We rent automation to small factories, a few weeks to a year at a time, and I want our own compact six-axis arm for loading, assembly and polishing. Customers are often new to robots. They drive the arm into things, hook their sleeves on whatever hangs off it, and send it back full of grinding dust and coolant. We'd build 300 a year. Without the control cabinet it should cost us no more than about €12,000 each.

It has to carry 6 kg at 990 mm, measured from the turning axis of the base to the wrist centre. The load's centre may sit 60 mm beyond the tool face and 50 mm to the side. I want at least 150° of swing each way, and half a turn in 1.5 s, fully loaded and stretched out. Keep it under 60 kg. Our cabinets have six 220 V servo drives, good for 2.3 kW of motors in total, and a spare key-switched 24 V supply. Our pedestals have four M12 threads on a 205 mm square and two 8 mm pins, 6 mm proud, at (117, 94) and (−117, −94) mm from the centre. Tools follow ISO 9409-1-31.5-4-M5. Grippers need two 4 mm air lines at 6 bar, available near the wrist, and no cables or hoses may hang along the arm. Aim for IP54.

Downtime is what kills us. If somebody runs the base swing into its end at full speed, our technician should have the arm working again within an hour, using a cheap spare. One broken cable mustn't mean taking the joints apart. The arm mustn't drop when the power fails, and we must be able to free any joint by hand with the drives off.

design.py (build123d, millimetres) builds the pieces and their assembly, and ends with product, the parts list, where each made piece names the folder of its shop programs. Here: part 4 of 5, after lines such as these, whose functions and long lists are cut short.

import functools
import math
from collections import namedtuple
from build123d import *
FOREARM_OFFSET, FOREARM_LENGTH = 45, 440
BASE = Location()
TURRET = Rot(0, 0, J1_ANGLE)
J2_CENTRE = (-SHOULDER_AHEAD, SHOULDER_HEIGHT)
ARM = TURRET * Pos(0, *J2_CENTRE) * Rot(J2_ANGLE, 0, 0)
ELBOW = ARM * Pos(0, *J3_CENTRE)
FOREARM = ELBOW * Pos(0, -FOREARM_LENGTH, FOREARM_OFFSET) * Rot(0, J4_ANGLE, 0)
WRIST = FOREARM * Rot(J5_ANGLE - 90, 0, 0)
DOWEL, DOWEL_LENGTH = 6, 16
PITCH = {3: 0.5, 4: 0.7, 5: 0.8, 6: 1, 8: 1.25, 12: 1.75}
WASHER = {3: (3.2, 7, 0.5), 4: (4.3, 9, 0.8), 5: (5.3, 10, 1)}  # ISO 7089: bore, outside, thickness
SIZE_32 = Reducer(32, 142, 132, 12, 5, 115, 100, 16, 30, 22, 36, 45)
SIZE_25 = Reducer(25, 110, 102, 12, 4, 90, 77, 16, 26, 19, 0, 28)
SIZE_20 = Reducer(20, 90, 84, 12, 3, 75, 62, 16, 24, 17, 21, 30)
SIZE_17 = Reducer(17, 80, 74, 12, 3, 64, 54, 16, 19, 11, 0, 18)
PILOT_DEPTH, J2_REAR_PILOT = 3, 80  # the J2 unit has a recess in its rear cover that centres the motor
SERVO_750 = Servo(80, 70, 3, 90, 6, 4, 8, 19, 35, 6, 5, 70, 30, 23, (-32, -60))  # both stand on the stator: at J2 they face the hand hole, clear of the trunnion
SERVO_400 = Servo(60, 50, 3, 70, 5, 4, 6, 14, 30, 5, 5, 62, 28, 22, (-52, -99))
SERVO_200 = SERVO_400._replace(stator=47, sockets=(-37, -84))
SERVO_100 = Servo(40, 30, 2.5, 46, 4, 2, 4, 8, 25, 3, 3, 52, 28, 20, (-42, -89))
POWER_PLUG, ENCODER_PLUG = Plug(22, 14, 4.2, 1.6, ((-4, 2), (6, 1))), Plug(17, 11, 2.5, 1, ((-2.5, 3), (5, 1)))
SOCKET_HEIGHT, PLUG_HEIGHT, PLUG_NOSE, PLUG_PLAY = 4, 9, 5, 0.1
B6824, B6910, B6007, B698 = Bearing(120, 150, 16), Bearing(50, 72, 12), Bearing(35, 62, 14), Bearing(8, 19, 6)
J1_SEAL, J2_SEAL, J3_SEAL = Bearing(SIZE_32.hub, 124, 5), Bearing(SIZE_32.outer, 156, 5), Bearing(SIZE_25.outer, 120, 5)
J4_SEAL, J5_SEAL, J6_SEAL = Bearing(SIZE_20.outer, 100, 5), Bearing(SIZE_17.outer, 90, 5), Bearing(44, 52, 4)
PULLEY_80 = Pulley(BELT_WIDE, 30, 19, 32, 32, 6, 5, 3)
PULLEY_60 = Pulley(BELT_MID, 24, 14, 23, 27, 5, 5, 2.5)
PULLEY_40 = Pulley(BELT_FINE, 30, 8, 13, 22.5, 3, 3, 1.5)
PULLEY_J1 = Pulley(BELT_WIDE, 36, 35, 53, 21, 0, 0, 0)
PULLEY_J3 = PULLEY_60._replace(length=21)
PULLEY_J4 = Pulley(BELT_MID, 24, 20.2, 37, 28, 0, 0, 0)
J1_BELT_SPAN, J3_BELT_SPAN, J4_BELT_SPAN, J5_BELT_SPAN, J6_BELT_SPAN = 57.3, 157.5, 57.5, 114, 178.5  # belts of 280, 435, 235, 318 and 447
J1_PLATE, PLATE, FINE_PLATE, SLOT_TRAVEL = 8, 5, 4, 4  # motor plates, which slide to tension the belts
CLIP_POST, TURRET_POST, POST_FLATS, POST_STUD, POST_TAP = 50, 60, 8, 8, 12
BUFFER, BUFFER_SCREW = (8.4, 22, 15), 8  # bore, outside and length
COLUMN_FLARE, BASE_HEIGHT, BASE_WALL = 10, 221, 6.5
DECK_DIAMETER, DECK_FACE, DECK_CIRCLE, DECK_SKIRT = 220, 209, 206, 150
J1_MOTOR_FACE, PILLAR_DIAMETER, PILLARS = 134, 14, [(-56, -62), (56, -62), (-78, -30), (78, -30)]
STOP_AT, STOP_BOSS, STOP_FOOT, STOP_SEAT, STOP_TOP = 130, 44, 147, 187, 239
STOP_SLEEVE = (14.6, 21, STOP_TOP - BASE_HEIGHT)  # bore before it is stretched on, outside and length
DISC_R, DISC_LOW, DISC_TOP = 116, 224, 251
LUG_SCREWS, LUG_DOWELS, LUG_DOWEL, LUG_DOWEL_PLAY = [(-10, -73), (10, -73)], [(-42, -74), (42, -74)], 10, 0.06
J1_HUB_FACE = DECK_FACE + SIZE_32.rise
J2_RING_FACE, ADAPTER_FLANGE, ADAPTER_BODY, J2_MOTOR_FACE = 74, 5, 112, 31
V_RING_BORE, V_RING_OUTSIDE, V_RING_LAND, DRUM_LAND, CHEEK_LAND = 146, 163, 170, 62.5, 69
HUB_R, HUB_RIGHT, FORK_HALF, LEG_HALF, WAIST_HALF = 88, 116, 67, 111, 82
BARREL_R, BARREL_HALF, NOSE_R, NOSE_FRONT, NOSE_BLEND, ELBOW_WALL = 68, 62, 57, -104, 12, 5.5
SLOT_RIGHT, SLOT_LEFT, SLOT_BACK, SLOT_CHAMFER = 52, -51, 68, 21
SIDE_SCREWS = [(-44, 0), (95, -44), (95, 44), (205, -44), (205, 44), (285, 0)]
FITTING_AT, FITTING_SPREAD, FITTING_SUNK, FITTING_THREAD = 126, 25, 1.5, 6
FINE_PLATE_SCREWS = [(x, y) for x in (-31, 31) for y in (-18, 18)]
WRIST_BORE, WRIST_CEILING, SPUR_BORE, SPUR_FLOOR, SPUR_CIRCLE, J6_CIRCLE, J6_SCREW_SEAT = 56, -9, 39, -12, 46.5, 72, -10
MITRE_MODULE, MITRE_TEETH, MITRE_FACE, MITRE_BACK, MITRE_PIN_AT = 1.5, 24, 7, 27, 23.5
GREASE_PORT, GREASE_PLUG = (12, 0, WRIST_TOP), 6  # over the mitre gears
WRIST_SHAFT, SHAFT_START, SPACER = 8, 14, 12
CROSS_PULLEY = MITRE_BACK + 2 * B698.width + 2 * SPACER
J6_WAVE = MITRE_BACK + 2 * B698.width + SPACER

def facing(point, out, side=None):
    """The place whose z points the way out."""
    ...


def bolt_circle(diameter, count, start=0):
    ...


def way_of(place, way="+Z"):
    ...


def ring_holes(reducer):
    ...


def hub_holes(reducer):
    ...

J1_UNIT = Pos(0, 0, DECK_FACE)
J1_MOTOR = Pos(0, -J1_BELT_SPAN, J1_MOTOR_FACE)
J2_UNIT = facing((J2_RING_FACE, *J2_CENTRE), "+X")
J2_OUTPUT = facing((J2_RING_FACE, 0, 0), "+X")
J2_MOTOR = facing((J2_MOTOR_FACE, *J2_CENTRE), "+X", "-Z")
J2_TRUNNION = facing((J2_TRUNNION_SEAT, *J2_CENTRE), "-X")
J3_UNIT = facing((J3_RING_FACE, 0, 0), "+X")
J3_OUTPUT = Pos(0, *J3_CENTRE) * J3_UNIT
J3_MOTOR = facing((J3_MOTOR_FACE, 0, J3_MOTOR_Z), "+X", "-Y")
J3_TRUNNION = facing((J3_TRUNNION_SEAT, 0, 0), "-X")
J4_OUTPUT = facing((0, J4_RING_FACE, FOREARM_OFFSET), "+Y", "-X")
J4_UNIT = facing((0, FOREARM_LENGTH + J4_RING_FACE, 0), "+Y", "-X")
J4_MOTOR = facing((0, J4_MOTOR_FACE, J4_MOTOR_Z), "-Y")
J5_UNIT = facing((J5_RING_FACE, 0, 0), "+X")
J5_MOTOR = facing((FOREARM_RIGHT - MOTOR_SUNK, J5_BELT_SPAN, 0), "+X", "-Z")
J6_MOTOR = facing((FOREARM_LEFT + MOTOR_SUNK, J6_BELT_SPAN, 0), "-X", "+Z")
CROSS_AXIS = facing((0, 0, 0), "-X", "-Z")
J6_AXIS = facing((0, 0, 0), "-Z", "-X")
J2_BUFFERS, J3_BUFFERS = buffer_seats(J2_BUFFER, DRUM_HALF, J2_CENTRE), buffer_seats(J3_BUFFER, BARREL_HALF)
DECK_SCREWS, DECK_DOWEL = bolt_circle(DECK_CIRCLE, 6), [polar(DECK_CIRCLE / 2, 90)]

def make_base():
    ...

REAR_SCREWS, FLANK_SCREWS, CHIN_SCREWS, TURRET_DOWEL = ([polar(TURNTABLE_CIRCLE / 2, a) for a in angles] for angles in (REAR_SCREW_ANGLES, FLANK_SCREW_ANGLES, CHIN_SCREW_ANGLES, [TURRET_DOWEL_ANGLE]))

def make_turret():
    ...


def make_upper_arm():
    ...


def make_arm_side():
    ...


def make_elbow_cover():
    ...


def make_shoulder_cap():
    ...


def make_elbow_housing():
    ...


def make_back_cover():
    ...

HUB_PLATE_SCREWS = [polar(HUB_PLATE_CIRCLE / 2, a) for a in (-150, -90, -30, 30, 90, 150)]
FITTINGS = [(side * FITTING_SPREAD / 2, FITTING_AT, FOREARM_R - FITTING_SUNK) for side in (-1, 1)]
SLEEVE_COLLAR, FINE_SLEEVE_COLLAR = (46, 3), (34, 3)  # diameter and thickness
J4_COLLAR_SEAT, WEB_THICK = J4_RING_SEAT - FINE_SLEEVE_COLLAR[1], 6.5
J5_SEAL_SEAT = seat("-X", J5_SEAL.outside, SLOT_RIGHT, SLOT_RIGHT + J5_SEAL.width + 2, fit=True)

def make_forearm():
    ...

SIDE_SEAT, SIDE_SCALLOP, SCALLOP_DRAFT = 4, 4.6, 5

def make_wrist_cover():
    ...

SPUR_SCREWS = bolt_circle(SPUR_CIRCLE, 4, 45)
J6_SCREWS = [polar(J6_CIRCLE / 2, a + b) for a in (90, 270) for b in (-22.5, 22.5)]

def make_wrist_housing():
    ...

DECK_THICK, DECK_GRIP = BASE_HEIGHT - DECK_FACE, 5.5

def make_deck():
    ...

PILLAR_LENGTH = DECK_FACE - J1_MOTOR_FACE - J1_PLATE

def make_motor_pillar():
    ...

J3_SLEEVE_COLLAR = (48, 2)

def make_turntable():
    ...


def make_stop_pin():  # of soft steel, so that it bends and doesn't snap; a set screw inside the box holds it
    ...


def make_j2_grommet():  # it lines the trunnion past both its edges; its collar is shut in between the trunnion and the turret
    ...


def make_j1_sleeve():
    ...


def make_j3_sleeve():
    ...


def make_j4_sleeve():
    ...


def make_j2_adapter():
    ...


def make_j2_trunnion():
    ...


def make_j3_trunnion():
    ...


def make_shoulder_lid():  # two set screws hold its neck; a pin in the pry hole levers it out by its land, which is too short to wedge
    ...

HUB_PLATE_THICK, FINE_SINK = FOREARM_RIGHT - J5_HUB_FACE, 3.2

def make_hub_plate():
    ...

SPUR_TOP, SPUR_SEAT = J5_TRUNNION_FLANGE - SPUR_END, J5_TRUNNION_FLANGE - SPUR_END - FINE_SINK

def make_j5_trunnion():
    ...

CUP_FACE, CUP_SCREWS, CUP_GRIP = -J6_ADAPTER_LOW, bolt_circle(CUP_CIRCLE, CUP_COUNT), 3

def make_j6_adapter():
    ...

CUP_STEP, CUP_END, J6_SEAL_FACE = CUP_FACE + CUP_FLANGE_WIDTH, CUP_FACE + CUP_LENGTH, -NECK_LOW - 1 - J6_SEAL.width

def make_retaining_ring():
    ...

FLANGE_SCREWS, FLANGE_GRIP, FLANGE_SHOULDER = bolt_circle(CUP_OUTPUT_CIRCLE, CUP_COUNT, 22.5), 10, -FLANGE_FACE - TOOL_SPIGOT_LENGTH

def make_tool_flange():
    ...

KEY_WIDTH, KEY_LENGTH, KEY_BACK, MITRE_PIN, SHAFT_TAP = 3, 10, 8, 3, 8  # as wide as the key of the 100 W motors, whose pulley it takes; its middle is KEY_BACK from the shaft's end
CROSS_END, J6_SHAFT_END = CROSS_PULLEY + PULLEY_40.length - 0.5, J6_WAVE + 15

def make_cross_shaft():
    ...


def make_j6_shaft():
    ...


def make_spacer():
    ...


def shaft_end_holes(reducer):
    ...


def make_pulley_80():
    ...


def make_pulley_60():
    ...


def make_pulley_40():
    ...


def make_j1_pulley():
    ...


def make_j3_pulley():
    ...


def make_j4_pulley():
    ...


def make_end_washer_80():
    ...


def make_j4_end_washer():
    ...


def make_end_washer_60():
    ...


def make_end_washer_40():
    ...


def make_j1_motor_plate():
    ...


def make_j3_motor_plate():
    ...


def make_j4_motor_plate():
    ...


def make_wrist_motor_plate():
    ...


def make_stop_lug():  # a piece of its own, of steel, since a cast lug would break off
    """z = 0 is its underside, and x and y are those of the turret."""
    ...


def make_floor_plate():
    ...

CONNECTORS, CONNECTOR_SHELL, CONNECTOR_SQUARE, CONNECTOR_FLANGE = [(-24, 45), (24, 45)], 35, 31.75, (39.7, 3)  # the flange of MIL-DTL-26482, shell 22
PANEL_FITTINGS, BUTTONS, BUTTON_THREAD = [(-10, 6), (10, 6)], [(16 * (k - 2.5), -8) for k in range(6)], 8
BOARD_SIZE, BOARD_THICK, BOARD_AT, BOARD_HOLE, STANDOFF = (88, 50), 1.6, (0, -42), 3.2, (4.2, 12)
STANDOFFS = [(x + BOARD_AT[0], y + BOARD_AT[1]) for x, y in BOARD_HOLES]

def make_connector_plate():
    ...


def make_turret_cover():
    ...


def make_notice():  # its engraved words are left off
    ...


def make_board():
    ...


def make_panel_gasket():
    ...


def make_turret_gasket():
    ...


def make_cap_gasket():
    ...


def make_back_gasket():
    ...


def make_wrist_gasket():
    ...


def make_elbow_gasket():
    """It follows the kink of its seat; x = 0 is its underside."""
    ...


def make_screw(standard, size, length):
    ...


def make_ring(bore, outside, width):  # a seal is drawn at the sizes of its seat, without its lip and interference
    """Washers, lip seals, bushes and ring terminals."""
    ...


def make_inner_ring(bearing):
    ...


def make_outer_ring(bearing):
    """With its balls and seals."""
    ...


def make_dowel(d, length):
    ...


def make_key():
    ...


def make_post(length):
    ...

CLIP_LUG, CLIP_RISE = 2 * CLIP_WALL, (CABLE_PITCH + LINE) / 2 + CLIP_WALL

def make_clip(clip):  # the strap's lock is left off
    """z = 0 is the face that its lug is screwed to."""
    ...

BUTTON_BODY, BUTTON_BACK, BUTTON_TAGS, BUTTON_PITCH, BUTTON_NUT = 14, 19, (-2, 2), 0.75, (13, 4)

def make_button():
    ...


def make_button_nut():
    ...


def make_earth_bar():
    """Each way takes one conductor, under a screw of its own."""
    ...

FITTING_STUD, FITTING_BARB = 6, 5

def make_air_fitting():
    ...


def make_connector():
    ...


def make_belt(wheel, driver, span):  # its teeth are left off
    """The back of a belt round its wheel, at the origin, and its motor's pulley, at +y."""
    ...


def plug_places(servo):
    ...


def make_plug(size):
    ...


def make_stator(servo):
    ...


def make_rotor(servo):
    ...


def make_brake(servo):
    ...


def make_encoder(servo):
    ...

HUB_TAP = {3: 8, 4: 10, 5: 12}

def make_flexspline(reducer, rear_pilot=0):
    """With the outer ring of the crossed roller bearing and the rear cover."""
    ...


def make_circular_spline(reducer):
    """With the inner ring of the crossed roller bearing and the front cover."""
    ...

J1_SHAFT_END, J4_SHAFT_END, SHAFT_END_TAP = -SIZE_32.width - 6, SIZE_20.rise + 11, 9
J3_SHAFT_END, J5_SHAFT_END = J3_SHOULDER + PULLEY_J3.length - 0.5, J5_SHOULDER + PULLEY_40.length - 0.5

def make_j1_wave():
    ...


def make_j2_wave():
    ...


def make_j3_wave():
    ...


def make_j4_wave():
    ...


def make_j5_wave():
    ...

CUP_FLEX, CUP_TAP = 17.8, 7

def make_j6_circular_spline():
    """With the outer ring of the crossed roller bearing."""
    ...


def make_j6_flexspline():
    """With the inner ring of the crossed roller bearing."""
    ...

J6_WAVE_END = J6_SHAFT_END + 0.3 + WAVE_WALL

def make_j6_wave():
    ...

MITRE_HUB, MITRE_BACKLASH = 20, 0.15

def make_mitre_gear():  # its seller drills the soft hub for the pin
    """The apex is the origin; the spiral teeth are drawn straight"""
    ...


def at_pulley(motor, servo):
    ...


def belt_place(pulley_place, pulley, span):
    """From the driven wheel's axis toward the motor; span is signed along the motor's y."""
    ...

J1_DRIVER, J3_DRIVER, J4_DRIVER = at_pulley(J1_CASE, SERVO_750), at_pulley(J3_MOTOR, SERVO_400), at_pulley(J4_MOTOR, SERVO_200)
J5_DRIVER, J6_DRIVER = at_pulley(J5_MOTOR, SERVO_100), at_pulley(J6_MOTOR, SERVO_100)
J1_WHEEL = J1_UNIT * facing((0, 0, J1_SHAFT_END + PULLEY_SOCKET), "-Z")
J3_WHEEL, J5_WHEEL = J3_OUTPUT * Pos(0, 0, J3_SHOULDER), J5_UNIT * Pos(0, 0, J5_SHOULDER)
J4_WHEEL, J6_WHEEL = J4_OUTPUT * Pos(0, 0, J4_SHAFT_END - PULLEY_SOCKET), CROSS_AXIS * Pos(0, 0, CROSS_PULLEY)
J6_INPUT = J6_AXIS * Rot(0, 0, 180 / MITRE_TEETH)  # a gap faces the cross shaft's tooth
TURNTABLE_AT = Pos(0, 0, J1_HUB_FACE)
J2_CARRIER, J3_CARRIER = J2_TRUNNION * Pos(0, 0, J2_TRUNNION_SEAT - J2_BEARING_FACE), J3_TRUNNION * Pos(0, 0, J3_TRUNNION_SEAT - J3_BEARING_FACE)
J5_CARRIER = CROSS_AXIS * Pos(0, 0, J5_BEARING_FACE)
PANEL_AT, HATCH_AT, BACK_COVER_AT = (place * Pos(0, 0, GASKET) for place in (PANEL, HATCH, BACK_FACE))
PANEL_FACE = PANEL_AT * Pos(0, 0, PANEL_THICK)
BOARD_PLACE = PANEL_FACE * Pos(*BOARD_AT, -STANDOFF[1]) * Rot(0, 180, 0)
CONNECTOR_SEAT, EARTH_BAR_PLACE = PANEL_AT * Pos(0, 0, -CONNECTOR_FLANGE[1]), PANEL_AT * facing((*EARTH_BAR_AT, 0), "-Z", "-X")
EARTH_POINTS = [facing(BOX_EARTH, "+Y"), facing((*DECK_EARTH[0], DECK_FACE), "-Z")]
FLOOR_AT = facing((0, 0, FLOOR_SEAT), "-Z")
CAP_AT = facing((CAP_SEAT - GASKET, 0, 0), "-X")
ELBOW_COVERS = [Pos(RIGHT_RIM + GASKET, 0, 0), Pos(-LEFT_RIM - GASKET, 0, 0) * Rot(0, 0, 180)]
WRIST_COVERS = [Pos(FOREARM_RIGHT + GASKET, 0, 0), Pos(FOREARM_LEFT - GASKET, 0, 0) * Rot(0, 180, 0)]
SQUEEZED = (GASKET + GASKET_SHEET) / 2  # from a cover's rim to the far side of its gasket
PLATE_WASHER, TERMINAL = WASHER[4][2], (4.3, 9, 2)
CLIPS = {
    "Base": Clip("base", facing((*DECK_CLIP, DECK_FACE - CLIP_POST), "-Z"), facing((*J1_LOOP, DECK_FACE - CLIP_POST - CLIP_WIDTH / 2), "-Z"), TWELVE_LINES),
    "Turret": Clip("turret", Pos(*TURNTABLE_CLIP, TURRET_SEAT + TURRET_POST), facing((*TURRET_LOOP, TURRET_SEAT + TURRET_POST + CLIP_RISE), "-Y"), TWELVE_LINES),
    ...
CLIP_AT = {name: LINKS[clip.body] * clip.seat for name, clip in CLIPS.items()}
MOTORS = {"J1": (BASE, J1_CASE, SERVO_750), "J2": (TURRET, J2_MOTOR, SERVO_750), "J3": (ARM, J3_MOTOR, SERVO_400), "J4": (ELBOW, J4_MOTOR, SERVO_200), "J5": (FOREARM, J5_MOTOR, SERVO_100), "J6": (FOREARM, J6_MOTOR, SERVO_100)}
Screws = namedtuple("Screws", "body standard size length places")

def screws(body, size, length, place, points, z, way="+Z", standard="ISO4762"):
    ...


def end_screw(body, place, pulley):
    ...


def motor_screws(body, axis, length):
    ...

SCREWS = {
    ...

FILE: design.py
    "Hub plate screw": screws("forearm", 3, 10, FOREARM * J5_UNIT, HUB_PLATE_SCREWS, SIZE_17.rise + HUB_PLATE_THICK - FINE_SINK),
    "J5 motor screw": motor_screws("forearm", "J5", 8),
    "J6 motor screw": motor_screws("forearm", "J6", 8),
    "J5 plate screw": screws("forearm", 4, 12, FOREARM * J5_MOTOR, FINE_PLATE_SCREWS, FINE_PLATE + PLATE_WASHER),
    "J6 plate screw": screws("forearm", 4, 12, FOREARM * J6_MOTOR, FINE_PLATE_SCREWS, FINE_PLATE + PLATE_WASHER),
    "J5 driver screw": end_screw("J5 rotor", FOREARM * J5_DRIVER, PULLEY_40),
    "J5 wheel screw": end_screw("J5 input", FOREARM * J5_WHEEL, PULLEY_40),
    "J6 driver screw": end_screw("J6 rotor", FOREARM * J6_DRIVER, PULLEY_40),
    "Nose screw": Screws("forearm", "ISO4762", 3, 18, [FOREARM * WRIST_COVERS[0] * facing((SIDE_SEAT, *SIDE_SCREWS[0]), "+X")]),
    "Right wrist screw": Screws("forearm", "ISO4762", 3, 10, [FOREARM * WRIST_COVERS[0] * facing((SIDE_SEAT, *at), "+X") for at in SIDE_SCREWS[1:]]),
    "Left wrist screw": Screws("forearm", "ISO4762", 3, 10, [FOREARM * WRIST_COVERS[1] * facing((SIDE_SEAT, *at), "+X") for at in SIDE_SCREWS]),
    "J5 ring screw": screws("wrist", 3, 25, WRIST * J5_UNIT, ring_holes(SIZE_17), 0),
    "J5 trunnion screw": screws("wrist", 3, 10, WRIST * CROSS_AXIS, SPUR_SCREWS, SPUR_SEAT),
    "Grease plug": screws("wrist", GREASE_PLUG, 6, WRIST * Pos(GREASE_PORT), [(0, 0)], 0, standard="ISO4026"),
    "J6 wheel screw": end_screw("J6 cross", WRIST * J6_WHEEL, PULLEY_40),
    "J6 adapter screw": screws("wrist", 4, 45, WRIST * J6_AXIS, J6_SCREWS, -J6_SCREW_SEAT, "-Z"),
    "J6 ring screw": screws("wrist", 3, 16, WRIST * J6_AXIS, CUP_SCREWS, CUP_FACE - CUP_GRIP, "-Z"),
    "J6 wave screw": screws("J6 input", 3, 8, WRIST * J6_INPUT, [(0, 0)], J6_WAVE_END, standard="ISO7380"),
    "Flange screw": screws("flange", 3, 16, WRIST * J6_AXIS, FLANGE_SCREWS, CUP_END + FLANGE_GRIP),
    **{f"{name} clip screw": screws(clip.body, 5, 10, CLIP_AT[name], [(0, 0)], CLIP_LUG) for name, clip in CLIPS.items()},
}
WASHERS = {f"{axis} plate washer": SCREWS[f"{axis} plate screw"] for axis in ("J1", "J3", "J4", "J5", "J6")} | {"J2 hub washer": SCREWS["J2 hub screw"]}


def fitted(name):
    kind = SCREWS[name]
    screw = make_screw(kind.standard, kind.size, kind.length)
    return [place * screw for place in kind.places]


def washers(name):
    kind = WASHERS[name]
    washer = make_ring(*WASHER[kind.size])
    return [place * Pos(0, 0, -WASHER[kind.size][2]) * washer for place in kind.places]


def clip_at(name):
    return CLIP_AT[name] * make_clip(CLIPS[name])


def motor_at(axis):
    return MOTORS[axis][0] * MOTORS[axis][1]


def plug_at(axis, which):
    return motor_at(axis) * plug_places(MOTORS[axis][2])[which]


def end_of(place, pulley):
    return place * Pos(0, 0, pulley.length)


if __name__ == "__main__":
    stator_750, rotor_750, brake_750, encoder_750 = (make(SERVO_750) for make in (make_stator, make_rotor, make_brake, make_encoder))
    stator_100, rotor_100, brake_100, encoder_100 = (make(SERVO_100) for make in (make_stator, make_rotor, make_brake, make_encoder))
    pulley_60, pulley_40, hub_washer, washer_40 = make_pulley_60(), make_pulley_40(), make_j4_end_washer(), make_end_washer_40()
    elbow_cover, elbow_gasket, wrist_cover, wrist_gasket = make_elbow_cover(), make_elbow_gasket(), make_wrist_cover(), make_wrist_gasket()
    pillar, fitting, connector, dowel, wrist_plate = make_motor_pillar(), make_air_fitting(), make_connector(), make_dowel(DOWEL, DOWEL_LENGTH), make_wrist_motor_plate()
    inner_698, outer_698, spacer, mitre, key, pin = make_inner_ring(B698), make_outer_ring(B698), make_spacer(), make_mitre_gear(), make_key(), make_dowel(MITRE_PIN, MITRE_HUB - 2)
    standoff, terminal, buffer, button, button_nut = make_ring(3, STANDOFF[0], STANDOFF[1]), make_ring(*TERMINAL), make_ring(*BUFFER), make_button(), make_button_nut()
    power_plug, encoder_plug, clip_post, lug_dowel = make_plug(POWER_PLUG), make_plug(ENCODER_PLUG), make_post(CLIP_POST), make_dowel(LUG_DOWEL, DOWEL_LENGTH)
    cross, upright = WRIST * CROSS_AXIS, WRIST * J6_INPUT
    small_bearings = [cross * Pos(0, 0, MITRE_BACK), cross * Pos(0, 0, CROSS_PULLEY - B698.width), upright * Pos(0, 0, MITRE_BACK), upright * Pos(0, 0, J6_WAVE - B698.width)]
    assembly = Compound(children=[
        BASE * make_base(),  # Base-1
        J1_UNIT * make_deck(),  # Deck-1
        J1_UNIT * Pos(*DECK_DOWEL[0], -8.5) * dowel,  # Dowel-1
        J1_UNIT * Pos(0, 0, DECK_THICK - J1_SEAL.width) * make_ring(*J1_SEAL),  # J1 seal-1
        J1_UNIT * make_flexspline(SIZE_32),  # J1 flexspline-1
        TURRET * J1_UNIT * make_circular_spline(SIZE_32),  # J1 circular spline-1
        J1_UNIT * make_j1_wave(),  # J1 wave generator-1
        J1_WHEEL * make_j1_pulley(),  # J1 pulley-1
        *[Pos(*at, DECK_FACE - PILLAR_LENGTH) * pillar for at in PILLARS],  # Motor pillar
        J1_MOTOR * make_j1_motor_plate(),  # J1 motor plate-1
        *[motor_at(axis) * stator_750 for axis in ("J1", "J2")],  # Stator 750 W
        *[motor_at(axis) * rotor_750 for axis in ("J1", "J2")],  # Rotor 750 W
        *[motor_at(axis) * brake_750 for axis in ("J1", "J2")],  # Brake 750 W
        *[motor_at(axis) * encoder_750 for axis in ("J1", "J2")],  # Encoder 750 W
        *[plug_at(axis, 0) * power_plug for axis in MOTORS],  # Power plug
        *[plug_at(axis, 1) * encoder_plug for axis in MOTORS],  # Encoder plug
        J1_DRIVER * make_pulley_80(),  # Pulley 80-1
        end_of(J1_DRIVER, PULLEY_80) * make_end_washer_80(),  # End washer 80-1
        belt_place(at_pulley(J1_MOTOR, SERVO_750), PULLEY_80, J1_BELT_SPAN) * make_belt(PULLEY_J1, PULLEY_80, J1_BELT_SPAN),  # J1 belt-1
        FLOOR_AT * make_floor_plate(),  # Floor plate-1
        PANEL_AT * Pos(0, 0, -SQUEEZED) * make_panel_gasket(),  # Panel gasket-1
        PANEL_AT * make_connector_plate(),  # Connector plate-1
        CONNECTOR_SEAT * Pos(*CONNECTORS[0], 0) * connector,  # Power connector-1
        CONNECTOR_SEAT * Pos(*CONNECTORS[1], 0) * connector,  # Signal connector-1
        *[PANEL_FACE * Pos(*at, 0) * fitting for at in PANEL_FITTINGS],  # Air fitting
        *[PANEL_FACE * Pos(*at, 0) * button for at in BUTTONS],  # Brake release button
        *[PANEL_AT * facing((*at, 0), "-Z", "+Y") * button_nut for at in BUTTONS],  # Button nut
        EARTH_BAR_PLACE * make_earth_bar(),  # Earth bar-1
        *[place * terminal for place in EARTH_POINTS],  # Earth terminal
        *[PANEL_FACE * facing((*at, 0), "-Z") * standoff for at in STANDOFFS],  # Standoff
        BOARD_PLACE * make_board(),  # Brake and battery board-1
        PANEL_FACE * make_notice(),  # Brake notice-1
        Pos(0, STOP_AT, 0) * make_stop_pin(),  # Stop pin-1
        Pos(0, STOP_AT, BASE_HEIGHT) * make_ring(*STOP_SLEEVE),  # Stop sleeve-1
        TURRET * TURNTABLE_AT * make_turntable(),  # Turntable-1
        TURRET * Pos(0, 0, DISC_LOW) * make_stop_lug(),  # Stop lug-1
        *[TURRET * Pos(*at, DISC_LOW + 0.5) * lug_dowel for at in LUG_DOWELS],  # Lug dowel
        TURRET * TURNTABLE_AT * facing((0, 0, SLEEVE_COLLAR[1]), "-Z") * make_j1_sleeve(),  # J1 sleeve-1
        TURRET * Pos(*TURRET_DOWEL[0], J1_HUB_FACE) * dowel,  # Dowel-2
        TURRET * make_turret(),  # Turret-1
        TURRET * HATCH_AT * Pos(0, 0, -SQUEEZED) * make_turret_gasket(),  # Turret gasket-1
        TURRET * HATCH_AT * make_turret_cover(),  # Turret cover-1
        *[TURRET * place * buffer for place in J2_BUFFERS],  # Buffer
        TURRET * J2_MOTOR * make_j2_adapter(),  # J2 adapter-1
        TURRET * J2_UNIT * make_flexspline(SIZE_32, J2_REAR_PILOT),  # J2 flexspline-1
        ARM * J2_OUTPUT * make_circular_spline(SIZE_32),  # J2 circular spline-1
        motor_at("J2") * Pos(0, 0, J2_RING_FACE - J2_MOTOR_FACE) * make_j2_wave(),  # J2 wave generator-1
        TURRET * J2_TRUNNION * make_j2_trunnion(),  # J2 trunnion-1
        TURRET * J2_TRUNNION * make_j2_grommet(),  # J2 grommet-1
        TURRET * facing((-DRUM_LAND, *J2_CENTRE), "-X") * make_ring(V_RING_BORE, V_RING_OUTSIDE, CHEEK_LAND - DRUM_LAND),  # J2 face seal-1
        TURRET * J2_CARRIER * make_inner_ring(B6824),  # J2 bearing inner-1
        TURRET * J2_CARRIER * make_outer_ring(B6824),  # J2 bearing outer-1
        ARM * make_upper_arm(),  # Upper arm-1
        ARM * J2_OUTPUT * Pos(0, 0, -1 - J2_SEAL.width) * make_ring(*J2_SEAL),  # J2 seal-1
        ARM * J3_OUTPUT * Pos(0, 0, -1 - J3_SEAL.width) * make_ring(*J3_SEAL),  # J3 seal-1
        ARM * make_arm_side(),  # Arm side-1
        ARM * facing((HUB_RIGHT, 0, 0), "-X") * make_shoulder_lid(),  # Shoulder lid-1

        ARM * CAP_AT * Pos(0, 0, -SQUEEZED) * make_cap_gasket(),  # Cap gasket-1
        ARM * CAP_AT * make_shoulder_cap(),  # Shoulder cap-1
        ARM * J3_MOTOR * make_j3_motor_plate(),  # J3 motor plate-1
        motor_at("J3") * make_stator(SERVO_400),  # Stator 400 W-1
        motor_at("J3") * make_rotor(SERVO_400),  # Rotor 400 W-1
        motor_at("J3") * make_brake(SERVO_400),  # Brake 400 W-1
        motor_at("J3") * make_encoder(SERVO_400),  # Encoder 400 W-1
        *[place * pulley_60 for place in (ARM * J3_DRIVER, ELBOW * J4_DRIVER)],  # Pulley 60
        ARM * J3_WHEEL * make_j3_pulley(),  # J3 pulley-1
        ARM * end_of(J3_WHEEL, PULLEY_J3) * make_end_washer_60(),  # End washer 60-1
        *[end_of(place, PULLEY_60) * hub_washer for place in (ELBOW * J4_DRIVER, ARM * J3_DRIVER)],  # J4 end washer
        ARM * belt_place(J3_DRIVER, PULLEY_60, -J3_BELT_SPAN) * make_belt(PULLEY_J3, PULLEY_60, J3_BELT_SPAN),  # J3 belt-1
        ELBOW * J3_UNIT * make_flexspline(SIZE_25),  # J3 flexspline-1
        ARM * J3_OUTPUT * make_circular_spline(SIZE_25),  # J3 circular spline-1
        ARM * J3_OUTPUT * make_j3_wave(),  # J3 wave generator-1
        *[ARM * place * Pos(-SQUEEZED, 0, 0) * elbow_gasket for place in ELBOW_COVERS],  # Elbow gasket
        *[ARM * place * elbow_cover for place in ELBOW_COVERS],  # Elbow cover
        ELBOW * make_elbow_housing(),  # Elbow housing-1
        ELBOW * J3_TRUNNION * make_j3_trunnion(),  # J3 trunnion-1
        ELBOW * J3_CARRIER * facing((0, 0, B6910.width + 1 + J3_SLEEVE_COLLAR[1]), "-Z") * make_j3_sleeve(),  # J3 sleeve-1
        *[ELBOW * place * buffer for place in J3_BUFFERS],  # Buffer
        ELBOW * J3_CARRIER * make_inner_ring(B6910),  # J3 bearing inner-1
        ELBOW * J3_CARRIER * make_outer_ring(B6910),  # J3 bearing outer-1
        ELBOW * facing((0, NOSE_FRONT + 1, FOREARM_OFFSET), "+Y") * make_ring(*J4_SEAL),  # J4 seal-1
        FOREARM * J4_UNIT * make_flexspline(SIZE_20),  # J4 flexspline-1
        ELBOW * J4_OUTPUT * make_circular_spline(SIZE_20),  # J4 circular spline-1
        ELBOW * J4_OUTPUT * make_j4_wave(),  # J4 wave generator-1
        ELBOW * J4_WHEEL * make_j4_pulley(),  # J4 pulley-1
        ELBOW * J4_MOTOR * make_j4_motor_plate(),  # J4 motor plate-1
        motor_at("J4") * make_stator(SERVO_200),  # Stator 200 W-1
        motor_at("J4") * make_rotor(SERVO_200),  # Rotor 200 W-1
        motor_at("J4") * make_brake(SERVO_200),  # Brake 200 W-1
        motor_at("J4") * make_encoder(SERVO_200),  # Encoder 200 W-1
        ELBOW * belt_place(J4_DRIVER, PULLEY_60, J4_BELT_SPAN) * make_belt(PULLEY_J4, PULLEY_60, J4_BELT_SPAN),  # J4 belt-1
        ELBOW * BACK_COVER_AT * Pos(0, 0, -SQUEEZED) * make_back_gasket(),  # Back gasket-1
        ELBOW * BACK_COVER_AT * make_back_cover(),  # Back cover-1
        FOREARM * make_forearm(),  # Forearm-1
        FOREARM * facing((0, J4_COLLAR_SEAT, 0), "+Y") * make_j4_sleeve(),  # J4 sleeve-1
        FOREARM * facing((SLOT_RIGHT + J5_SEAL_SEAT.depth, 0, 0), "-X") * make_ring(*J5_SEAL),  # J5 seal-1
        *[FOREARM * Pos(at) * fitting for at in FITTINGS],  # Air fitting
        *[motor_at(axis) * wrist_plate for axis in ("J5", "J6")],  # Wrist motor plate
        *[motor_at(axis) * stator_100 for axis in ("J5", "J6")],  # Stator 100 W
        *[motor_at(axis) * rotor_100 for axis in ("J5", "J6")],  # Rotor 100 W
        *[motor_at(axis) * brake_100 for axis in ("J5", "J6")],  # Brake 100 W
        *[motor_at(axis) * encoder_100 for axis in ("J5", "J6")],  # Encoder 100 W
        *[place * pulley_40 for place in (FOREARM * J5_DRIVER, FOREARM * J5_WHEEL, FOREARM * J6_DRIVER, WRIST * J6_WHEEL)],  # Pulley 40
        *[end_of(place, PULLEY_40) * washer_40 for place in (FOREARM * J5_DRIVER, FOREARM * J5_WHEEL, FOREARM * J6_DRIVER, WRIST * J6_WHEEL)],  # End washer 40
        FOREARM * belt_place(J5_DRIVER, PULLEY_40, -J5_BELT_SPAN) * make_belt(PULLEY_40, PULLEY_40, J5_BELT_SPAN),  # J5 belt-1
        FOREARM * belt_place(J6_DRIVER, PULLEY_40, -J6_BELT_SPAN) * make_belt(PULLEY_40, PULLEY_40, J6_BELT_SPAN),  # J6 belt-1
        FOREARM * J5_UNIT * Pos(0, 0, SIZE_17.rise) * make_hub_plate(),  # J5 hub plate-1
        WRIST * J5_UNIT * make_flexspline(SIZE_17),  # J5 flexspline-1
        FOREARM * J5_UNIT * make_circular_spline(SIZE_17),  # J5 circular spline-1
        FOREARM * J5_UNIT * make_j5_wave(),  # J5 wave generator-1
        *[FOREARM * place * facing((-SQUEEZED, 0, 0), "+X") * wrist_gasket for place in WRIST_COVERS],  # Wrist gasket
        *[FOREARM * place * wrist_cover for place in WRIST_COVERS],  # Wrist cover
        WRIST * make_wrist_housing(),  # Wrist housing-1
        cross * make_j5_trunnion(),  # J5 trunnion-1
        WRIST * J5_CARRIER * make_inner_ring(B6007),  # J5 bearing inner-1
        WRIST * J5_CARRIER * make_outer_ring(B6007),  # J5 bearing outer-1
        cross * make_cross_shaft(),  # Cross shaft-1
        upright * make_j6_shaft(),  # J6 shaft-1
        *[place * mitre for place in (cross, upright)],  # Mitre gear
        *[place * facing((1 - MITRE_HUB / 2, 0, MITRE_PIN_AT), "+X") * pin for place in (cross, upright)],  # Gear pin
        *[place * Pos(0, 0, end - KEY_BACK) * key for place, end in ((cross, CROSS_END), (upright, J6_SHAFT_END))],  # Key
        *[place * inner_698 for place in small_bearings],  # Shaft bearing inner
        *[place * outer_698 for place in small_bearings],  # Shaft bearing outer
        *[place * Pos(0, 0, MITRE_BACK + B698.width + k * SPACER) * spacer for place, k in ((cross, 0), (cross, 1), (upright, 0))],  # Spacer
        WRIST * J6_AXIS * make_j6_adapter(),  # J6 adapter-1
        WRIST * J6_AXIS * make_j6_circular_spline(),  # J6 circular spline-1
        WRIST * J6_AXIS * make_j6_flexspline(),  # J6 flexspline-1
        upright * make_j6_wave(),  # J6 wave generator-1
        WRIST * J6_AXIS * make_retaining_ring(),  # Retaining ring-1
        WRIST * J6_AXIS * Pos(0, 0, J6_SEAL_FACE) * make_ring(*J6_SEAL),  # J6 seal-1
        WRIST * J6_AXIS * make_tool_flange(),  # Tool flange-1
        *[CLIP_AT[name] * Rot(180, 0, 0) * clip_post for name in ("Base", "J3", "Elbow")],  # Clip post
        CLIP_AT["Turret"] * Rot(180, 0, 0) * make_post(TURRET_POST),  # Turret post-1
        clip_at("Base"),  # Base clip-1
        clip_at("Turret"),  # Turret clip-1
        clip_at("Hub"),  # Hub guide-1
        clip_at("Upper arm"),  # Harness clip-1
        clip_at("J3"),  # J3 clip-1
        clip_at("Elbow"),  # J4 clip-1
        clip_at("Forearm"),  # Forearm clip-1
        *fitted("Deck screw"),  # Deck screw
        *fitted("J1 ring screw"),  # J1 ring screw
        *fitted("J1 pulley screw"),  # J1 pulley screw
        *fitted("J1 motor screw"),  # J1 motor screw
        *fitted("Pillar screw"),  # Pillar screw
        *fitted("J1 plate screw"),  # J1 plate screw
        *fitted("J1 driver screw"),  # J1 driver screw
        *fitted("Floor screw"),  # Floor screw
        *fitted("Panel screw"),  # Panel screw
        *fitted("Connector screw"),  # Connector screw
        *fitted("Earth bar screw"),  # Earth bar screw
        *fitted("Earth screw"),  # Earth screw
        *fitted("Deck earth screw"),  # Deck earth screw
        *fitted("Board screw"),  # Board screw
        *fitted("Notice screw"),  # Notice screw
        *fitted("Stop screw"),  # Stop screw
        *fitted("Lug screw"),  # Lug screw
        *fitted("J1 hub screw"),  # J1 hub screw
        *fitted("Turret screw"),  # Turret screw
        *fitted("Chin screw"),  # Chin screw
        *fitted("Crown plug"),  # Crown plug
        *fitted("Turret cover screw"),  # Turret cover screw
        *fitted("J2 buffer screw"),  # J2 buffer screw
        *fitted("J2 motor screw"),  # J2 motor screw
        *fitted("J2 wave screw"),  # J2 wave screw
        *fitted("J2 ring screw"),  # J2 ring screw
        *fitted("J2 trunnion screw"),  # J2 trunnion screw
        *fitted("J2 hub screw"),  # J2 hub screw
        *fitted("Lid screw"),  # Lid screw
        *fitted("Seam bolt"),  # Seam bolt
        *fitted("Cap screw"),  # Cap screw
        *fitted("J3 motor screw"),  # J3 motor screw
        *fitted("J3 plate screw"),  # J3 plate screw
        *fitted("J3 driver screw"),  # J3 driver screw
        *fitted("J3 wheel screw"),  # J3 wheel screw
        *fitted("J3 hub screw"),  # J3 hub screw
        *fitted("Right elbow screw"),  # Right elbow screw
        *fitted("Left elbow screw"),  # Left elbow screw
        *fitted("J3 ring screw"),  # J3 ring screw
        *fitted("J3 trunnion screw"),  # J3 trunnion screw
        *fitted("J3 buffer screw"),  # J3 buffer screw
        *fitted("J4 hub screw"),  # J4 hub screw
        *fitted("J4 pulley screw"),  # J4 pulley screw
        *fitted("J4 motor screw"),  # J4 motor screw
        *fitted("J4 plate screw"),  # J4 plate screw
        *fitted("J4 driver screw"),  # J4 driver screw
        *fitted("Back screw"),  # Back screw
        *fitted("J4 ring screw"),  # J4 ring screw
        *fitted("J5 hub screw"),  # J5 hub screw
        *fitted("Hub plate screw"),  # Hub plate screw
        *fitted("J5 motor screw"),  # J5 motor screw
        *fitted("J6 motor screw"),  # J6 motor screw
        *fitted("J5 plate screw"),  # J5 plate screw
        *fitted("J6 plate screw"),  # J6 plate screw
        *fitted("J5 driver screw"),  # J5 driver screw
        *fitted("J5 wheel screw"),  # J5 wheel screw
        *fitted("J6 driver screw"),  # J6 driver screw
        *fitted("Nose screw"),  # Nose screw
        *fitted("Right wrist screw"),  # Right wrist screw
        *fitted("Left wrist screw"),  # Left wrist screw
        *fitted("J5 ring screw"),  # J5 ring screw
        *fitted("J5 trunnion screw"),  # J5 trunnion screw
        *fitted("Grease plug"),  # Grease plug
        *fitted("J6 wheel screw"),  # J6 wheel screw
        *fitted("J6 adapter screw"),  # J6 adapter screw
        *fitted("J6 ring screw"),  # J6 ring screw
        *fitted("J6 wave screw"),  # J6 wave screw
        *fitted("Flange screw"),  # Flange screw
        *fitted("Base clip screw"),  # Base clip screw
        *fitted("Turret clip screw"),  # Turret clip screw
        *fitted("Hub clip screw"),  # Hub clip screw
        *fitted("J3 clip screw"),  # J3 clip screw
        *fitted("Elbow clip screw"),  # Elbow clip screw
        *fitted("Forearm clip screw"),  # Forearm clip screw
        *fitted("Upper arm clip screw"),  # Upper arm clip screw
        *washers("J1 plate washer"),  # J1 plate washer
        *washers("J2 hub washer"),  # J2 hub washer
        *washers("J3 plate washer"),  # J3 plate washer
        *washers("J4 plate washer"),  # J4 plate washer
        *washers("J5 plate washer"),  # J5 plate washer
        *washers("J6 plate washer"),  # J6 plate washer
    ])

    # ------------------------------------------------------------ The product
    PAINT = "#d9d9cc paint"
    MOTOR_TORQUE, EFFICIENCY = {750: 2.39, 400: 1.27, 200: 0.64, 100: 0.32}, 0.7  # N m by watts; of a reducer with its belt

    def copies(name, *numbers):
        return [f"{name}-{n}" for n in numbers or range(1, len((SCREWS | WASHERS)[name].places) + 1)]

    def made(name, material, finish):
        return name, {"folder": name.lower().replace(" ", "_"), "material": material, "finish": finish}

    def taps(size, points, mouth, floor):
        return [{"male": False, "d": size, "pitch": PITCH[size], "from": [x, y, mouth], "to": [x, y, floor]} for x, y in points]

    def end_tap(size, end):
        return taps(size, [(0, 0)], end, end - 3 * size)

    def plug_piece(name, grams):
        return {"bought": f"the motor maker's keyed, latching {name}", "finish": "black plastic", "material": "PA6", "grams": grams}

    def clip_piece(count, how="drawn tight"):
        return {"bought": f"nylon cable tie with a screw lug, hole 5.5, {how} round {count} lines", "finish": "black plastic", "material": "PA6"}

    def post_piece(length):
        return {"bought": f"hexagon spacer M5 x {length}, male and female", "finish": "zinc steel", "material": "steel", "threads": [*taps(5, [(0, 0)], 0, POST_TAP), stud(5, length, length + POST_STUD)]}

    def connector_piece(name):
        threads = taps(3, bolt_circle(CONNECTOR_SQUARE * math.sqrt(2), 4, 45), CONNECTOR_FLANGE[1], 0)
        return {"bought": f"circular bayonet connector with a tapped flange for rear mounting, shell 22, {name}", "finish": "nickel", "material": "aluminium", "grams": 70, "threads": threads}

    def servo_pieces(watts, servo, grams):
        name = f"AC servo motor {watts} W 220 V, {servo.frame} frame, {MOTOR_TORQUE[watts]} N m, 24 V brake that holds that torque, 23-bit multiturn encoder"
        parts = (("Stator", "black paint", "aluminium"), ("Rotor", "steel", "steel"), ("Brake", "dark grey paint", "steel"), ("Encoder", "black plastic", "PA6-GF30"))
        threads = [], end_tap(servo.tip, servo.shaft_length), [], []
        return {f"{part} {watts} W": {"bought": name, "finish": finish, "material": material, "grams": g, "threads": t} for (part, finish, material), g, t in zip(parts, grams, threads)}

    def reducer_pieces(axis, name, grams, threads):
        parts = ("flexspline", "circular spline", "wave generator")
        return {f"{axis} {part}": {"bought": f"strain wave reducer with crossed roller bearing, {name}", "finish": "steel", "material": "steel", "grams": g, "threads": t} for part, g, t in zip(parts, grams, threads)}

    def hub_taps(reducer):
        return taps(reducer.screw, hub_holes(reducer), reducer.rise, reducer.rise - HUB_TAP[reducer.screw])

    def bearing_pieces(axis, name, grams):
        return {f"{axis} bearing {ring}": {"bought": f"sealed ball bearing {name}", "finish": "steel", "material": "steel", "grams": g} for ring, g in zip(("inner", "outer"), grams)}

    def lip_seal(seal):  # slim sections, which the seal maker turns to order
        return {"bought": "radial shaft seal {} x {} x {}, FKM".format(*seal), "finish": "#1f9d3a rubber", "material": "rubber FKM"}

    def stud(size, start, end):
        return {"male": True, "d": size, "pitch": PITCH[size], "from": [0, 0, start], "to": [0, 0, end]}

    def belt_piece(name):
        return {"bought": f"toothed belt {name}", "finish": "black rubber", "material": "rubber CR"}

    pieces = dict([
        *[made(name, "aluminium A356", PAINT) for name in ("Base", "Turret", "Upper arm", "Arm side", "Shoulder cap", "Elbow cover", "Elbow housing", "Back cover", "Forearm", "Wrist cover", "Wrist housing")],
        *[made(name, "aluminium 6061-T6", PAINT) for name in ("Shoulder lid", "J6 adapter", "Retaining ring")],
        *[made(name, "aluminium 6061-T6", "anodised aluminium") for name in ("Deck", "Motor pillar", "Turntable", "J2 adapter", "J5 hub plate", "Pulley 80", "Pulley 60", "Pulley 40", "J1 pulley", "J3 pulley", "J4 pulley")],
        *[made(name, "steel C45", "blackened steel") for name in ("J2 trunnion", "J3 trunnion", "J5 trunnion", "Cross shaft", "J6 shaft", "Spacer")],
        made("Tool flange", "steel C45", "nickel"),
        made("Stop lug", "steel C45", PAINT),
        made("Stop pin", "mild steel S235", "blackened steel"),
        made("J4 sleeve", "free-cutting steel 11SMnPb30", "dark grey paint"),
        *[made(name, "acetal (POM)", "white plastic") for name in ("J1 sleeve", "J2 grommet", "J3 sleeve")],
        *[made(name, "mild steel S235", "zinc steel") for name in ("J3 motor plate", "J4 motor plate", "Wrist motor plate", "End washer 80", "End washer 60", "End washer 40", "J4 end washer")],
        *[made(name, "aluminium 5052-H32", "anodised aluminium") for name in ("J1 motor plate", "Floor plate", "Connector plate")],
        made("Turret cover", "aluminium 5052-H32", PAINT),
        *[made(name, "rubber NBR", "black rubber") for name in ("Panel gasket", "Turret gasket", "Cap gasket", "Elbow gasket", "Back gasket", "Wrist gasket")],
        made("Brake and battery board", "FR4", "green"),
    ])
    pieces |= servo_pieces(750, SERVO_750, (1600, 550, 550, 150)) | servo_pieces(400, SERVO_400, (850, 300, 330, 100))
    pieces |= servo_pieces(200, SERVO_200, (560, 220, 330, 100)) | servo_pieces(100, SERVO_100, (310, 110, 150, 60))
    pieces |= reducer_pieces("J1", "size 32, 100:1, hollow shaft", (1900, 1900, 700), ([], hub_taps(SIZE_32), taps(3, shaft_end_holes(SIZE_32), J1_SHAFT_END, J1_SHAFT_END + SHAFT_END_TAP)))
    pieces |= reducer_pieces("J2", f"size 32 high torque, 120:1, motor recess {J2_REAR_PILOT} H7", (1700, 1700, 600), ([], hub_taps(SIZE_32), []))
    pieces |= reducer_pieces("J3", "size 25, 100:1, input shaft", (900, 850, 350), ([], hub_taps(SIZE_25), end_tap(PULLEY_60.tip, J3_SHAFT_END)))
    pieces |= reducer_pieces("J4", "size 20, 80:1, hollow shaft", (600, 560, 220), ([], hub_taps(SIZE_20), taps(3, shaft_end_holes(SIZE_20), J4_SHAFT_END, J4_SHAFT_END - SHAFT_END_TAP)))
    pieces |= reducer_pieces("J5", "size 17, 80:1, input shaft", (380, 300, 110), ([], hub_taps(SIZE_17), end_tap(PULLEY_40.tip, J5_SHAFT_END)))
    pieces |= reducer_pieces("J6", "size 14 cup type, 50:1", (110, 300, 70), (taps(3, FLANGE_SCREWS, CUP_END, CUP_END - CUP_TAP), [], []))
    pieces |= bearing_pieces("J2", "6824-2RS C3 120 x 150 x 16", (240, 330)) | bearing_pieces("J3", "6910-2RS C3 50 x 72 x 12", (50, 80)) | bearing_pieces("J5", "6007-2RS 35 x 62 x 14", (55, 100))
    pieces |= bearing_pieces("Shaft", "698-2RS 8 x 19 x 6", (2, 5))
    pieces |= {f"{axis} seal": lip_seal(seal) for axis, seal in (("J1", J1_SEAL), ("J2", J2_SEAL), ("J3", J3_SEAL), ("J4", J4_SEAL), ("J5", J5_SEAL), ("J6", J6_SEAL))}
    pieces |= {f"{axis} belt": belt_piece(name) for axis, name in (("J1", "280-5GT-12"), ("J3", "435-5GT-9"), ("J4", "235-5GT-9"), ("J5", "318-3GT-6"), ("J6", "447-3GT-6"))}
    pieces |= {name: {"bought": f"{kind.standard} M{kind.size}x{kind.length}"} for name, kind in SCREWS.items()}
    pieces |= {name: {"bought": f"ISO7089 M{kind.size}"} for name, kind in WASHERS.items()}
    pieces |= {
        "Dowel": {"bought": f"ISO2338 {DOWEL}x{DOWEL_LENGTH}"},
        "Gear pin": {"bought": f"ISO2338 {MITRE_PIN}x{MITRE_HUB - 2}"},
        "Standoff": {"bought": f"STANDOFF M3x{STANDOFF[1]}"},
        "Key": {"bought": "parallel key DIN 6885 A 3 x 3 x 10", "finish": "steel", "material": "steel"},
        "Mitre gear": {"bought": "one of a matched pair of spiral mitre gears, module 1.5, 24 teeth, bore 8, hardened and ground", "finish": "blackened steel", "material": "steel"},
        "J2 face seal": {"bought": "V-ring face seal V-150L, FKM", "finish": "#1f9d3a rubber", "material": "rubber FKM"},
        "Lug dowel": {"bought": f"hardened dowel pin ISO 8734 {LUG_DOWEL} m6 x {DOWEL_LENGTH}", "finish": "steel", "material": "bearing steel 100Cr6"},
        "Buffer": {"bought": "polyurethane buffer bonded to a steel bush, {} x {} x {}".format(*BUFFER), "finish": "black rubber", "material": "TPU"},
        "Brake release button": {"bought": "sealed push button, momentary, 8 mm, 24 V 1 A inductive", "finish": "nickel", "material": "brass", "threads": [stud(BUTTON_THREAD, 0, -BUTTON_BODY) | {"pitch": BUTTON_PITCH}]},
        "Button nut": {"bought": f"ISO4035 M{BUTTON_THREAD}x{BUTTON_PITCH}"},
        "Brake notice": {"bought": "engraved warning plate 84 x 32 x 1, black on yellow: ARM DROPS WHILE A BUTTON IS PRESSED. HOLD UP ARM AND LOAD FIRST.", "finish": "yellow paint", "material": "aluminium"},
        "Earth bar": {"bought": "brass earth bar, 9 ways of 4 mm2", "finish": "brass", "material": "brass"},
        "Stop sleeve": {"bought": "polyurethane buffer sleeve {} x {} x {}".format(*STOP_SLEEVE), "finish": "black rubber", "material": "TPU"},
        "Clip post": post_piece(CLIP_POST),
        "Turret post": post_piece(TURRET_POST),
        **{name: clip_piece(count) for name, count in (("Base clip", 12), ("Turret clip", 12), ("Harness clip", 10), ("J3 clip", 8), ("J4 clip", 6), ("Forearm clip", 6))},
        "Hub guide": clip_piece(10, "closed as a wide eye"),
        "Air fitting": {"bought": "bulkhead fitting M6 for 4 mm tube, push-in outside and barb inside, 10 bar", "finish": "nickel", "material": "brass", "grams": 7, "threads": [stud(FITTING_THREAD, 0, -FITTING_STUD)]},
        "Power connector": connector_piece("35 crimp contacts of size 16, 300 V 13 A, with an earth contact that mates first"),
        "Signal connector": connector_piece("32 crimp contacts of size 20, 7.5 A"),
        "Power plug": plug_piece(f"power and brake plug, 6 crimp contacts at a pitch of {POWER_PLUG.pitch}, 300 V 9 A, with the brake pair in a chamber of its own", 8),
        "Encoder plug": plug_piece("encoder plug, 8 crimp contacts, 30 V 1 A", 4),
        "Earth terminal": {"bought": "ring terminal M4 with toothed washer", "finish": "tin", "material": "copper"},
    }

    # Which copy of each motor part belongs to which axis.
    SERVOS = {"J1": (750, 1), "J2": (750, 2), "J3": (400, 1), "J4": (200, 1), "J5": (100, 1), "J6": (100, 2)}

    def motor_part(axis, part):
        return "{} {} W-{}".format(part, *SERVOS[axis])

    def plugs_of(axis):
        return [f"{kind} plug-{axis[1]}" for kind in ("Power", "Encoder")]

    def motor_case(axis):
        return [motor_part(axis, part) for part in ("Stator", "Brake", "Encoder")]

    def wheel(size, n):
        return [f"Pulley {size}-{n}", f"End washer {size}-{n}"]

    J3_DRIVING, J3_DRIVEN, J4_DRIVING = ["Pulley 60-1", "J4 end washer-2"], ["J3 pulley-1", "End washer 60-1"], ["Pulley 60-2", "J4 end washer-1"]
    bodies = {
        "base": ["Base-1"],
        "turret": ["Turret-1", "Turntable-1", "Stop lug-1", *copies("Lug dowel", 1, 2), "J1 sleeve-1", "Dowel-2", "J1 circular spline-1", "J2 adapter-1", "J2 flexspline-1", "J2 trunnion-1", "J2 face seal-1", "J2 bearing inner-1",
                   "J2 grommet-1", "Turret gasket-1", "Turret cover-1", *copies("Buffer", 1, 2), *motor_case("J2"), *plugs_of("J2")],
        "upper arm": ["Upper arm-1", "Arm side-1", "J2 circular spline-1", "J2 bearing outer-1", "J2 seal-1", "J3 seal-1", "Shoulder lid-1", "Shoulder cap-1", "Cap gasket-1", "J3 motor plate-1", "J3 belt-1",
                      "J3 circular spline-1", "J3 bearing outer-1", *copies("Elbow cover", 1, 2), *copies("Elbow gasket", 1, 2), *motor_case("J3"), *plugs_of("J3")],
        "elbow": ["Elbow housing-1", "J3 flexspline-1", "J3 trunnion-1", "J3 bearing inner-1", "J4 seal-1", "J4 circular spline-1", "J4 motor plate-1", "J4 belt-1", "Back gasket-1", "Back cover-1",
                  "J3 sleeve-1", *copies("Buffer", 3, 4), *motor_case("J4"), *plugs_of("J4")],
        "forearm": ["Forearm-1", "J4 flexspline-1", "J4 sleeve-1", "J5 seal-1", "J5 hub plate-1", "J5 circular spline-1", "J5 bearing outer-1", "J5 belt-1", "J6 belt-1", *copies("Air fitting", 3, 4), *copies("Wrist motor plate", 1, 2),
                    *copies("Wrist cover", 1, 2), *copies("Wrist gasket", 1, 2), *motor_case("J5"), *plugs_of("J5"), *motor_case("J6"), *plugs_of("J6")],
        "wrist": ["Wrist housing-1", "J5 flexspline-1", "J5 trunnion-1", "J5 bearing inner-1", "J6 adapter-1", "J6 circular spline-1", "Retaining ring-1", "J6 seal-1", *copies("Shaft bearing outer", 1, 2, 3, 4)],
        "flange": ["Tool flange-1", "J6 flexspline-1"],
        "J1 input": ["J1 wave generator-1", "J1 pulley-1"],
        "J1 rotor": [motor_part("J1", "Rotor"), *wheel(80, 1)],
        "J2 rotor": [motor_part("J2", "Rotor"), "J2 wave generator-1"],
        "J3 input": ["J3 wave generator-1", *J3_DRIVEN],
        "J3 rotor": [motor_part("J3", "Rotor"), *J3_DRIVING],
        "J4 input": ["J4 wave generator-1", "J4 pulley-1"],
        "J4 rotor": [motor_part("J4", "Rotor"), *J4_DRIVING],
        "J5 input": ["J5 wave generator-1", *wheel(40, 2)],
        "J5 rotor": [motor_part("J5", "Rotor"), *wheel(40, 1)],
        "J6 input": ["J6 shaft-1", "J6 wave generator-1", "Mitre gear-2", "Gear pin-2", "Key-2", "Spacer-3", *copies("Shaft bearing inner", 3, 4)],
        "J6 cross": ["Cross shaft-1", "Mitre gear-1", "Gear pin-1", "Key-1", *copies("Spacer", 1, 2), *copies("Shaft bearing inner", 1, 2), *wheel(40, 4)],
        "J6 rotor": [motor_part("J6", "Rotor"), *wheel(40, 3)],
    }
    for name, kind in (SCREWS | WASHERS).items():
        bodies[kind.body] += copies(name)
    CLIP_COPIES = {"Base": ["Clip post-1", "Base clip-1"], "Turret": ["Turret post-1", "Turret clip-1"], "Hub": ["Hub guide-1"], "Upper arm": ["Harness clip-1"],
                   "J3": ["Clip post-2", "J3 clip-1"], "Elbow": ["Clip post-3", "J4 clip-1"], "Forearm": ["Forearm clip-1"]}
    for name, names in CLIP_COPIES.items():
        bodies[CLIPS[name].body] += names

    def hinge(name, on_body, moves, place, way="+Z", limits=None):
        return {"name": name, "type": "hinge", "on": on_body, "moves": moves, "at": tuple(place.position), "axis": way_of(place, way)} | ({"range": limits} if limits else {})

    def geared(follows, drive, ratio, wave, output):
        return {"follows": follows, "drive": drive, "ratio": ratio, "between": [wave, output], "unit": True}

    def belted(axis, drive, driver, driven):
        return {"follows": f"{axis} rotor", "drive": drive, "between": [driver, driven], "belt": f"{axis} belt-1"}

    def drive(axis, ratio, average, peak, speed):
        """Rated at the motor's steady torque through the gearing, up to the average torque that the reducer bears; the peak is the reducer's."""
        rated = round(min(MOTOR_TORQUE[SERVOS[axis][0]] * ratio * EFFICIENCY, average), 1)
        return {"joint": axis, "by": [motor_part(axis, "Stator"), motor_part(axis, "Rotor")], "rated": rated, "peak": peak, "speed": speed, "brake": True}

    def put(names, place=BASE, way="+Z", travel=60):
        return {"put": [names] if isinstance(names, str) else names, "from": way_of(place, way), "travel": travel}

    def screw_in(name):
        kind = SCREWS[name]
        washer = [put(copies(key), kind.places[0], travel=10) for key, of in WASHERS.items() if of is kind]
        return [*washer, put(copies(name), kind.places[0], travel=kind.length + 4)]

    def first(names):
        return {"put": [names] if isinstance(names, str) else names}

    def reducer_parts(axis):
        return [f"{axis} {part}-1" for part in ("flexspline", "circular spline", "wave generator")]

    def rings(axis):
        return [f"{axis} bearing inner-1", f"{axis} bearing outer-1"]

    def small_bearing(n):
        return [f"Shaft bearing inner-{n}", f"Shaft bearing outer-{n}"]

    def put_pulley(pair, place):
        return put(pair[0], place, travel=40)

    def shut_pulley(pair, place, screw):
        return [put(pair[1], place, travel=40), *screw_in(screw)]

    def fit_belt(axis, driver, driven):
        """It goes over the open ends of its pulleys, and the end washers follow; the motor is then slid back and its plate screws drawn tight."""
        place = motor_at(axis)
        return [put(f"{axis} belt-1", place, travel=30), *shut_pulley(driver, place, f"{axis} driver screw"), *shut_pulley(driven, place, f"{axis} wheel screw")]

    def motor_group(axis, plate, driver):
        place = motor_at(axis)
        washer = shut_pulley(driver, place, f"{axis} driver screw") if axis in ("J1", "J4") else []
        return {"group": f"{axis} motor", "steps": [first([*motor_case(axis), motor_part(axis, "Rotor")]), put(plate, place), *screw_in(f"{axis} motor screw"), put_pulley(driver, place), *washer]}

    def fit_motor(axis, travel):
        """The belt is hung on its wheel, and the open end of the motor's pulley enters it."""
        return [put(f"{axis} belt-1", motor_at(axis), "-Z", travel), put(f"@{axis} motor", motor_at(axis), "-Z", travel), *screw_in(f"{axis} plate screw")]

    def lead_in(names, place, *moves):
        """The moves lead out through the nearest opening."""
        return {"put": names, "path": [tuple(Vector(way_of(place, way)) * length) for way, length in moves]}

    def plug_in(axis, *moves):
        return lead_in(plugs_of(axis), motor_at(axis), *moves)

    def fit_clip(name):
        return [*[put(copy, CLIP_AT[name], travel=20) for copy in CLIP_COPIES[name]], *screw_in(f"{name} clip screw")]

    def fit_buffers(axis, places, numbers):
        sets = zip(copies("Buffer", *numbers), copies(f"{axis} buffer screw"), places)
        return [put(copy, place, travel=35) for *pair, place in sets for copy in pair]

    def fit_cover(gasket_copy, cover, place, way, *screw_sets):
        return [put(gasket_copy, place, way, 40), put(cover, place, way, 40), *[step for name in screw_sets for step in screw_in(name)]]

    # The harness is made up and tested on the bench, with its contacts crimped on and the plugs' housings left off. It is threaded from the base's window upward as the links are added:
    # through the J1 sleeve and, by the turret's hand hole, out under the J2 motor; up the arm side as that is offered up; then through the J3 and J4 sleeves.
    # At each motor the contacts are then clicked into their housings, and each pair of plugs has its step. So a single line can later be drawn out and renewed by the covers, with the arm whole.
    # The clips' straps are drawn tight with all axes at zero, and the covers and the connector plate close last.
    order = [
        first("Base-1"),
        put("Dowel-1", travel=30), put("Stop pin-1", travel=80), *screw_in("Stop screw"), put("Stop sleeve-1", travel=30),
        motor_group("J1", "J1 motor plate-1", wheel(80, 1)),
        {"group": "J1 drive", "steps": [
            first("Deck-1"), put("J1 seal-1", travel=10), put(reducer_parts("J1"), way="-Z"), *screw_in("J1 ring screw"), put("J1 pulley-1", way="-Z"), *screw_in("J1 pulley screw"),
            put("Earth terminal-2", way="-Z", travel=10), *screw_in("Deck earth screw"), put(copies("Motor pillar", 1, 2, 3, 4), way="-Z", travel=20), *screw_in("Pillar screw"),
            *fit_motor("J1", 80)]},
        put("@J1 drive", travel=230), *screw_in("Deck screw"), *fit_clip("Base"), plug_in("J1", ("+Y", 10), ("-Z", 120)),
        put("Floor plate-1", way="-Z", travel=20), *screw_in("Floor screw"),
        {"group": "turntable", "steps": [first("Turntable-1"), put(copies("Lug dowel", 1, 2), way="-Z", travel=20), put("Stop lug-1", way="-Z", travel=20), *screw_in("Lug screw")]},
        put("J1 sleeve-1", travel=100), put("@turntable", travel=30), *screw_in("J1 hub screw"), put("Dowel-2", travel=20), *fit_clip("Turret"),
        put("Turret-1", travel=100), *screw_in("Turret screw"), *screw_in("Chin screw"), *screw_in("Crown plug"), *fit_buffers("J2", [TURRET * place for place in J2_BUFFERS], (1, 2)),
        {"group": "J2 drive", "steps": [
            first([*motor_case("J2"), motor_part("J2", "Rotor")]), put("J2 adapter-1", TURRET, "+X"), *screw_in("J2 motor screw"), put(reducer_parts("J2"), TURRET, "+X"), *screw_in("J2 wave screw")]},
        put("@J2 drive", TURRET, "+X", 180), *screw_in("J2 ring screw"),
        {"group": "J2 trunnion", "steps": [first("J2 trunnion-1"), put("J2 grommet-1", TURRET, "+X", 35)]},
        put("@J2 trunnion", TURRET, "-X"), *screw_in("J2 trunnion screw"), put("J2 face seal-1", TURRET, "-X"), put(rings("J2"), TURRET, "-X"), plug_in("J2", ("+Y", 90)),
        motor_group("J3", "J3 motor plate-1", J3_DRIVING),
        {"group": "main arm", "steps": [first("Upper arm-1"), put(["J2 seal-1", "J3 seal-1"], ARM, "-X", 15), put("@J3 motor", ARM, "+X", 140), *screw_in("J3 plate screw")]},
        put("@main arm", ARM, "+X", 160), *screw_in("J2 hub screw"),
        put("Shoulder lid-1", ARM, "+X", 20), *[put(copy, place, travel=10) for copy, place in zip(copies("Lid screw"), SCREWS["Lid screw"].places)],
        {"group": "forearm", "steps": [
            first("Forearm-1"), put(copies("Air fitting", 3, 4), FOREARM, travel=20), put("J5 seal-1", FOREARM, "-X", 15),
            lead_in(CLIP_COPIES["Forearm"], FOREARM, ("+X", 10), ("+Z", 20), ("+X", 130)), *screw_in("Forearm clip screw"),
            put("J4 sleeve-1", FOREARM, "+Y", 25), put(reducer_parts("J4"), FOREARM, "+Y", 100), *screw_in("J4 ring screw")]},

        motor_group("J4", "J4 motor plate-1", J4_DRIVING),
        # The J4 belt is fitted and tensioned through the J3 bores, while they are still open.
        {"group": "elbow", "steps": [
            first("Elbow housing-1"), put("J4 seal-1", ELBOW, "-Y", 15), put("@forearm", ELBOW, "-Y", 100), *screw_in("J4 hub screw"), put("J4 pulley-1", ELBOW, "+Y", 140), *screw_in("J4 pulley screw"),
            *fit_motor("J4", 135), *fit_clip("J3"), *fit_clip("Elbow"), put(reducer_parts("J3"), ELBOW, "+X", 30), *screw_in("J3 ring screw"),
            put("J3 trunnion-1", ELBOW, "-X", 20), *screw_in("J3 trunnion screw"), put(rings("J3"), ELBOW, "-X", 20), put("J3 sleeve-1", ELBOW, "-X", 30), *fit_buffers("J3", [ELBOW * place for place in J3_BUFFERS], (3, 4))]},
        put("@elbow", ARM, "-X", 200), *screw_in("J3 hub screw"), put_pulley(J3_DRIVEN, ARM * J3_WHEEL), *fit_belt("J3", J3_DRIVING, J3_DRIVEN),
        {"group": "arm side", "steps": [first("Arm side-1"), *fit_clip("Upper arm")]},
        plug_in("J3", ("+Y", 10)), put("@arm side", ARM, "-X", 80), *screw_in("Seam bolt"), *fit_clip("Hub"), plug_in("J4", ("+Y", PLUG_NOSE + 1), ("-Z", 100)),
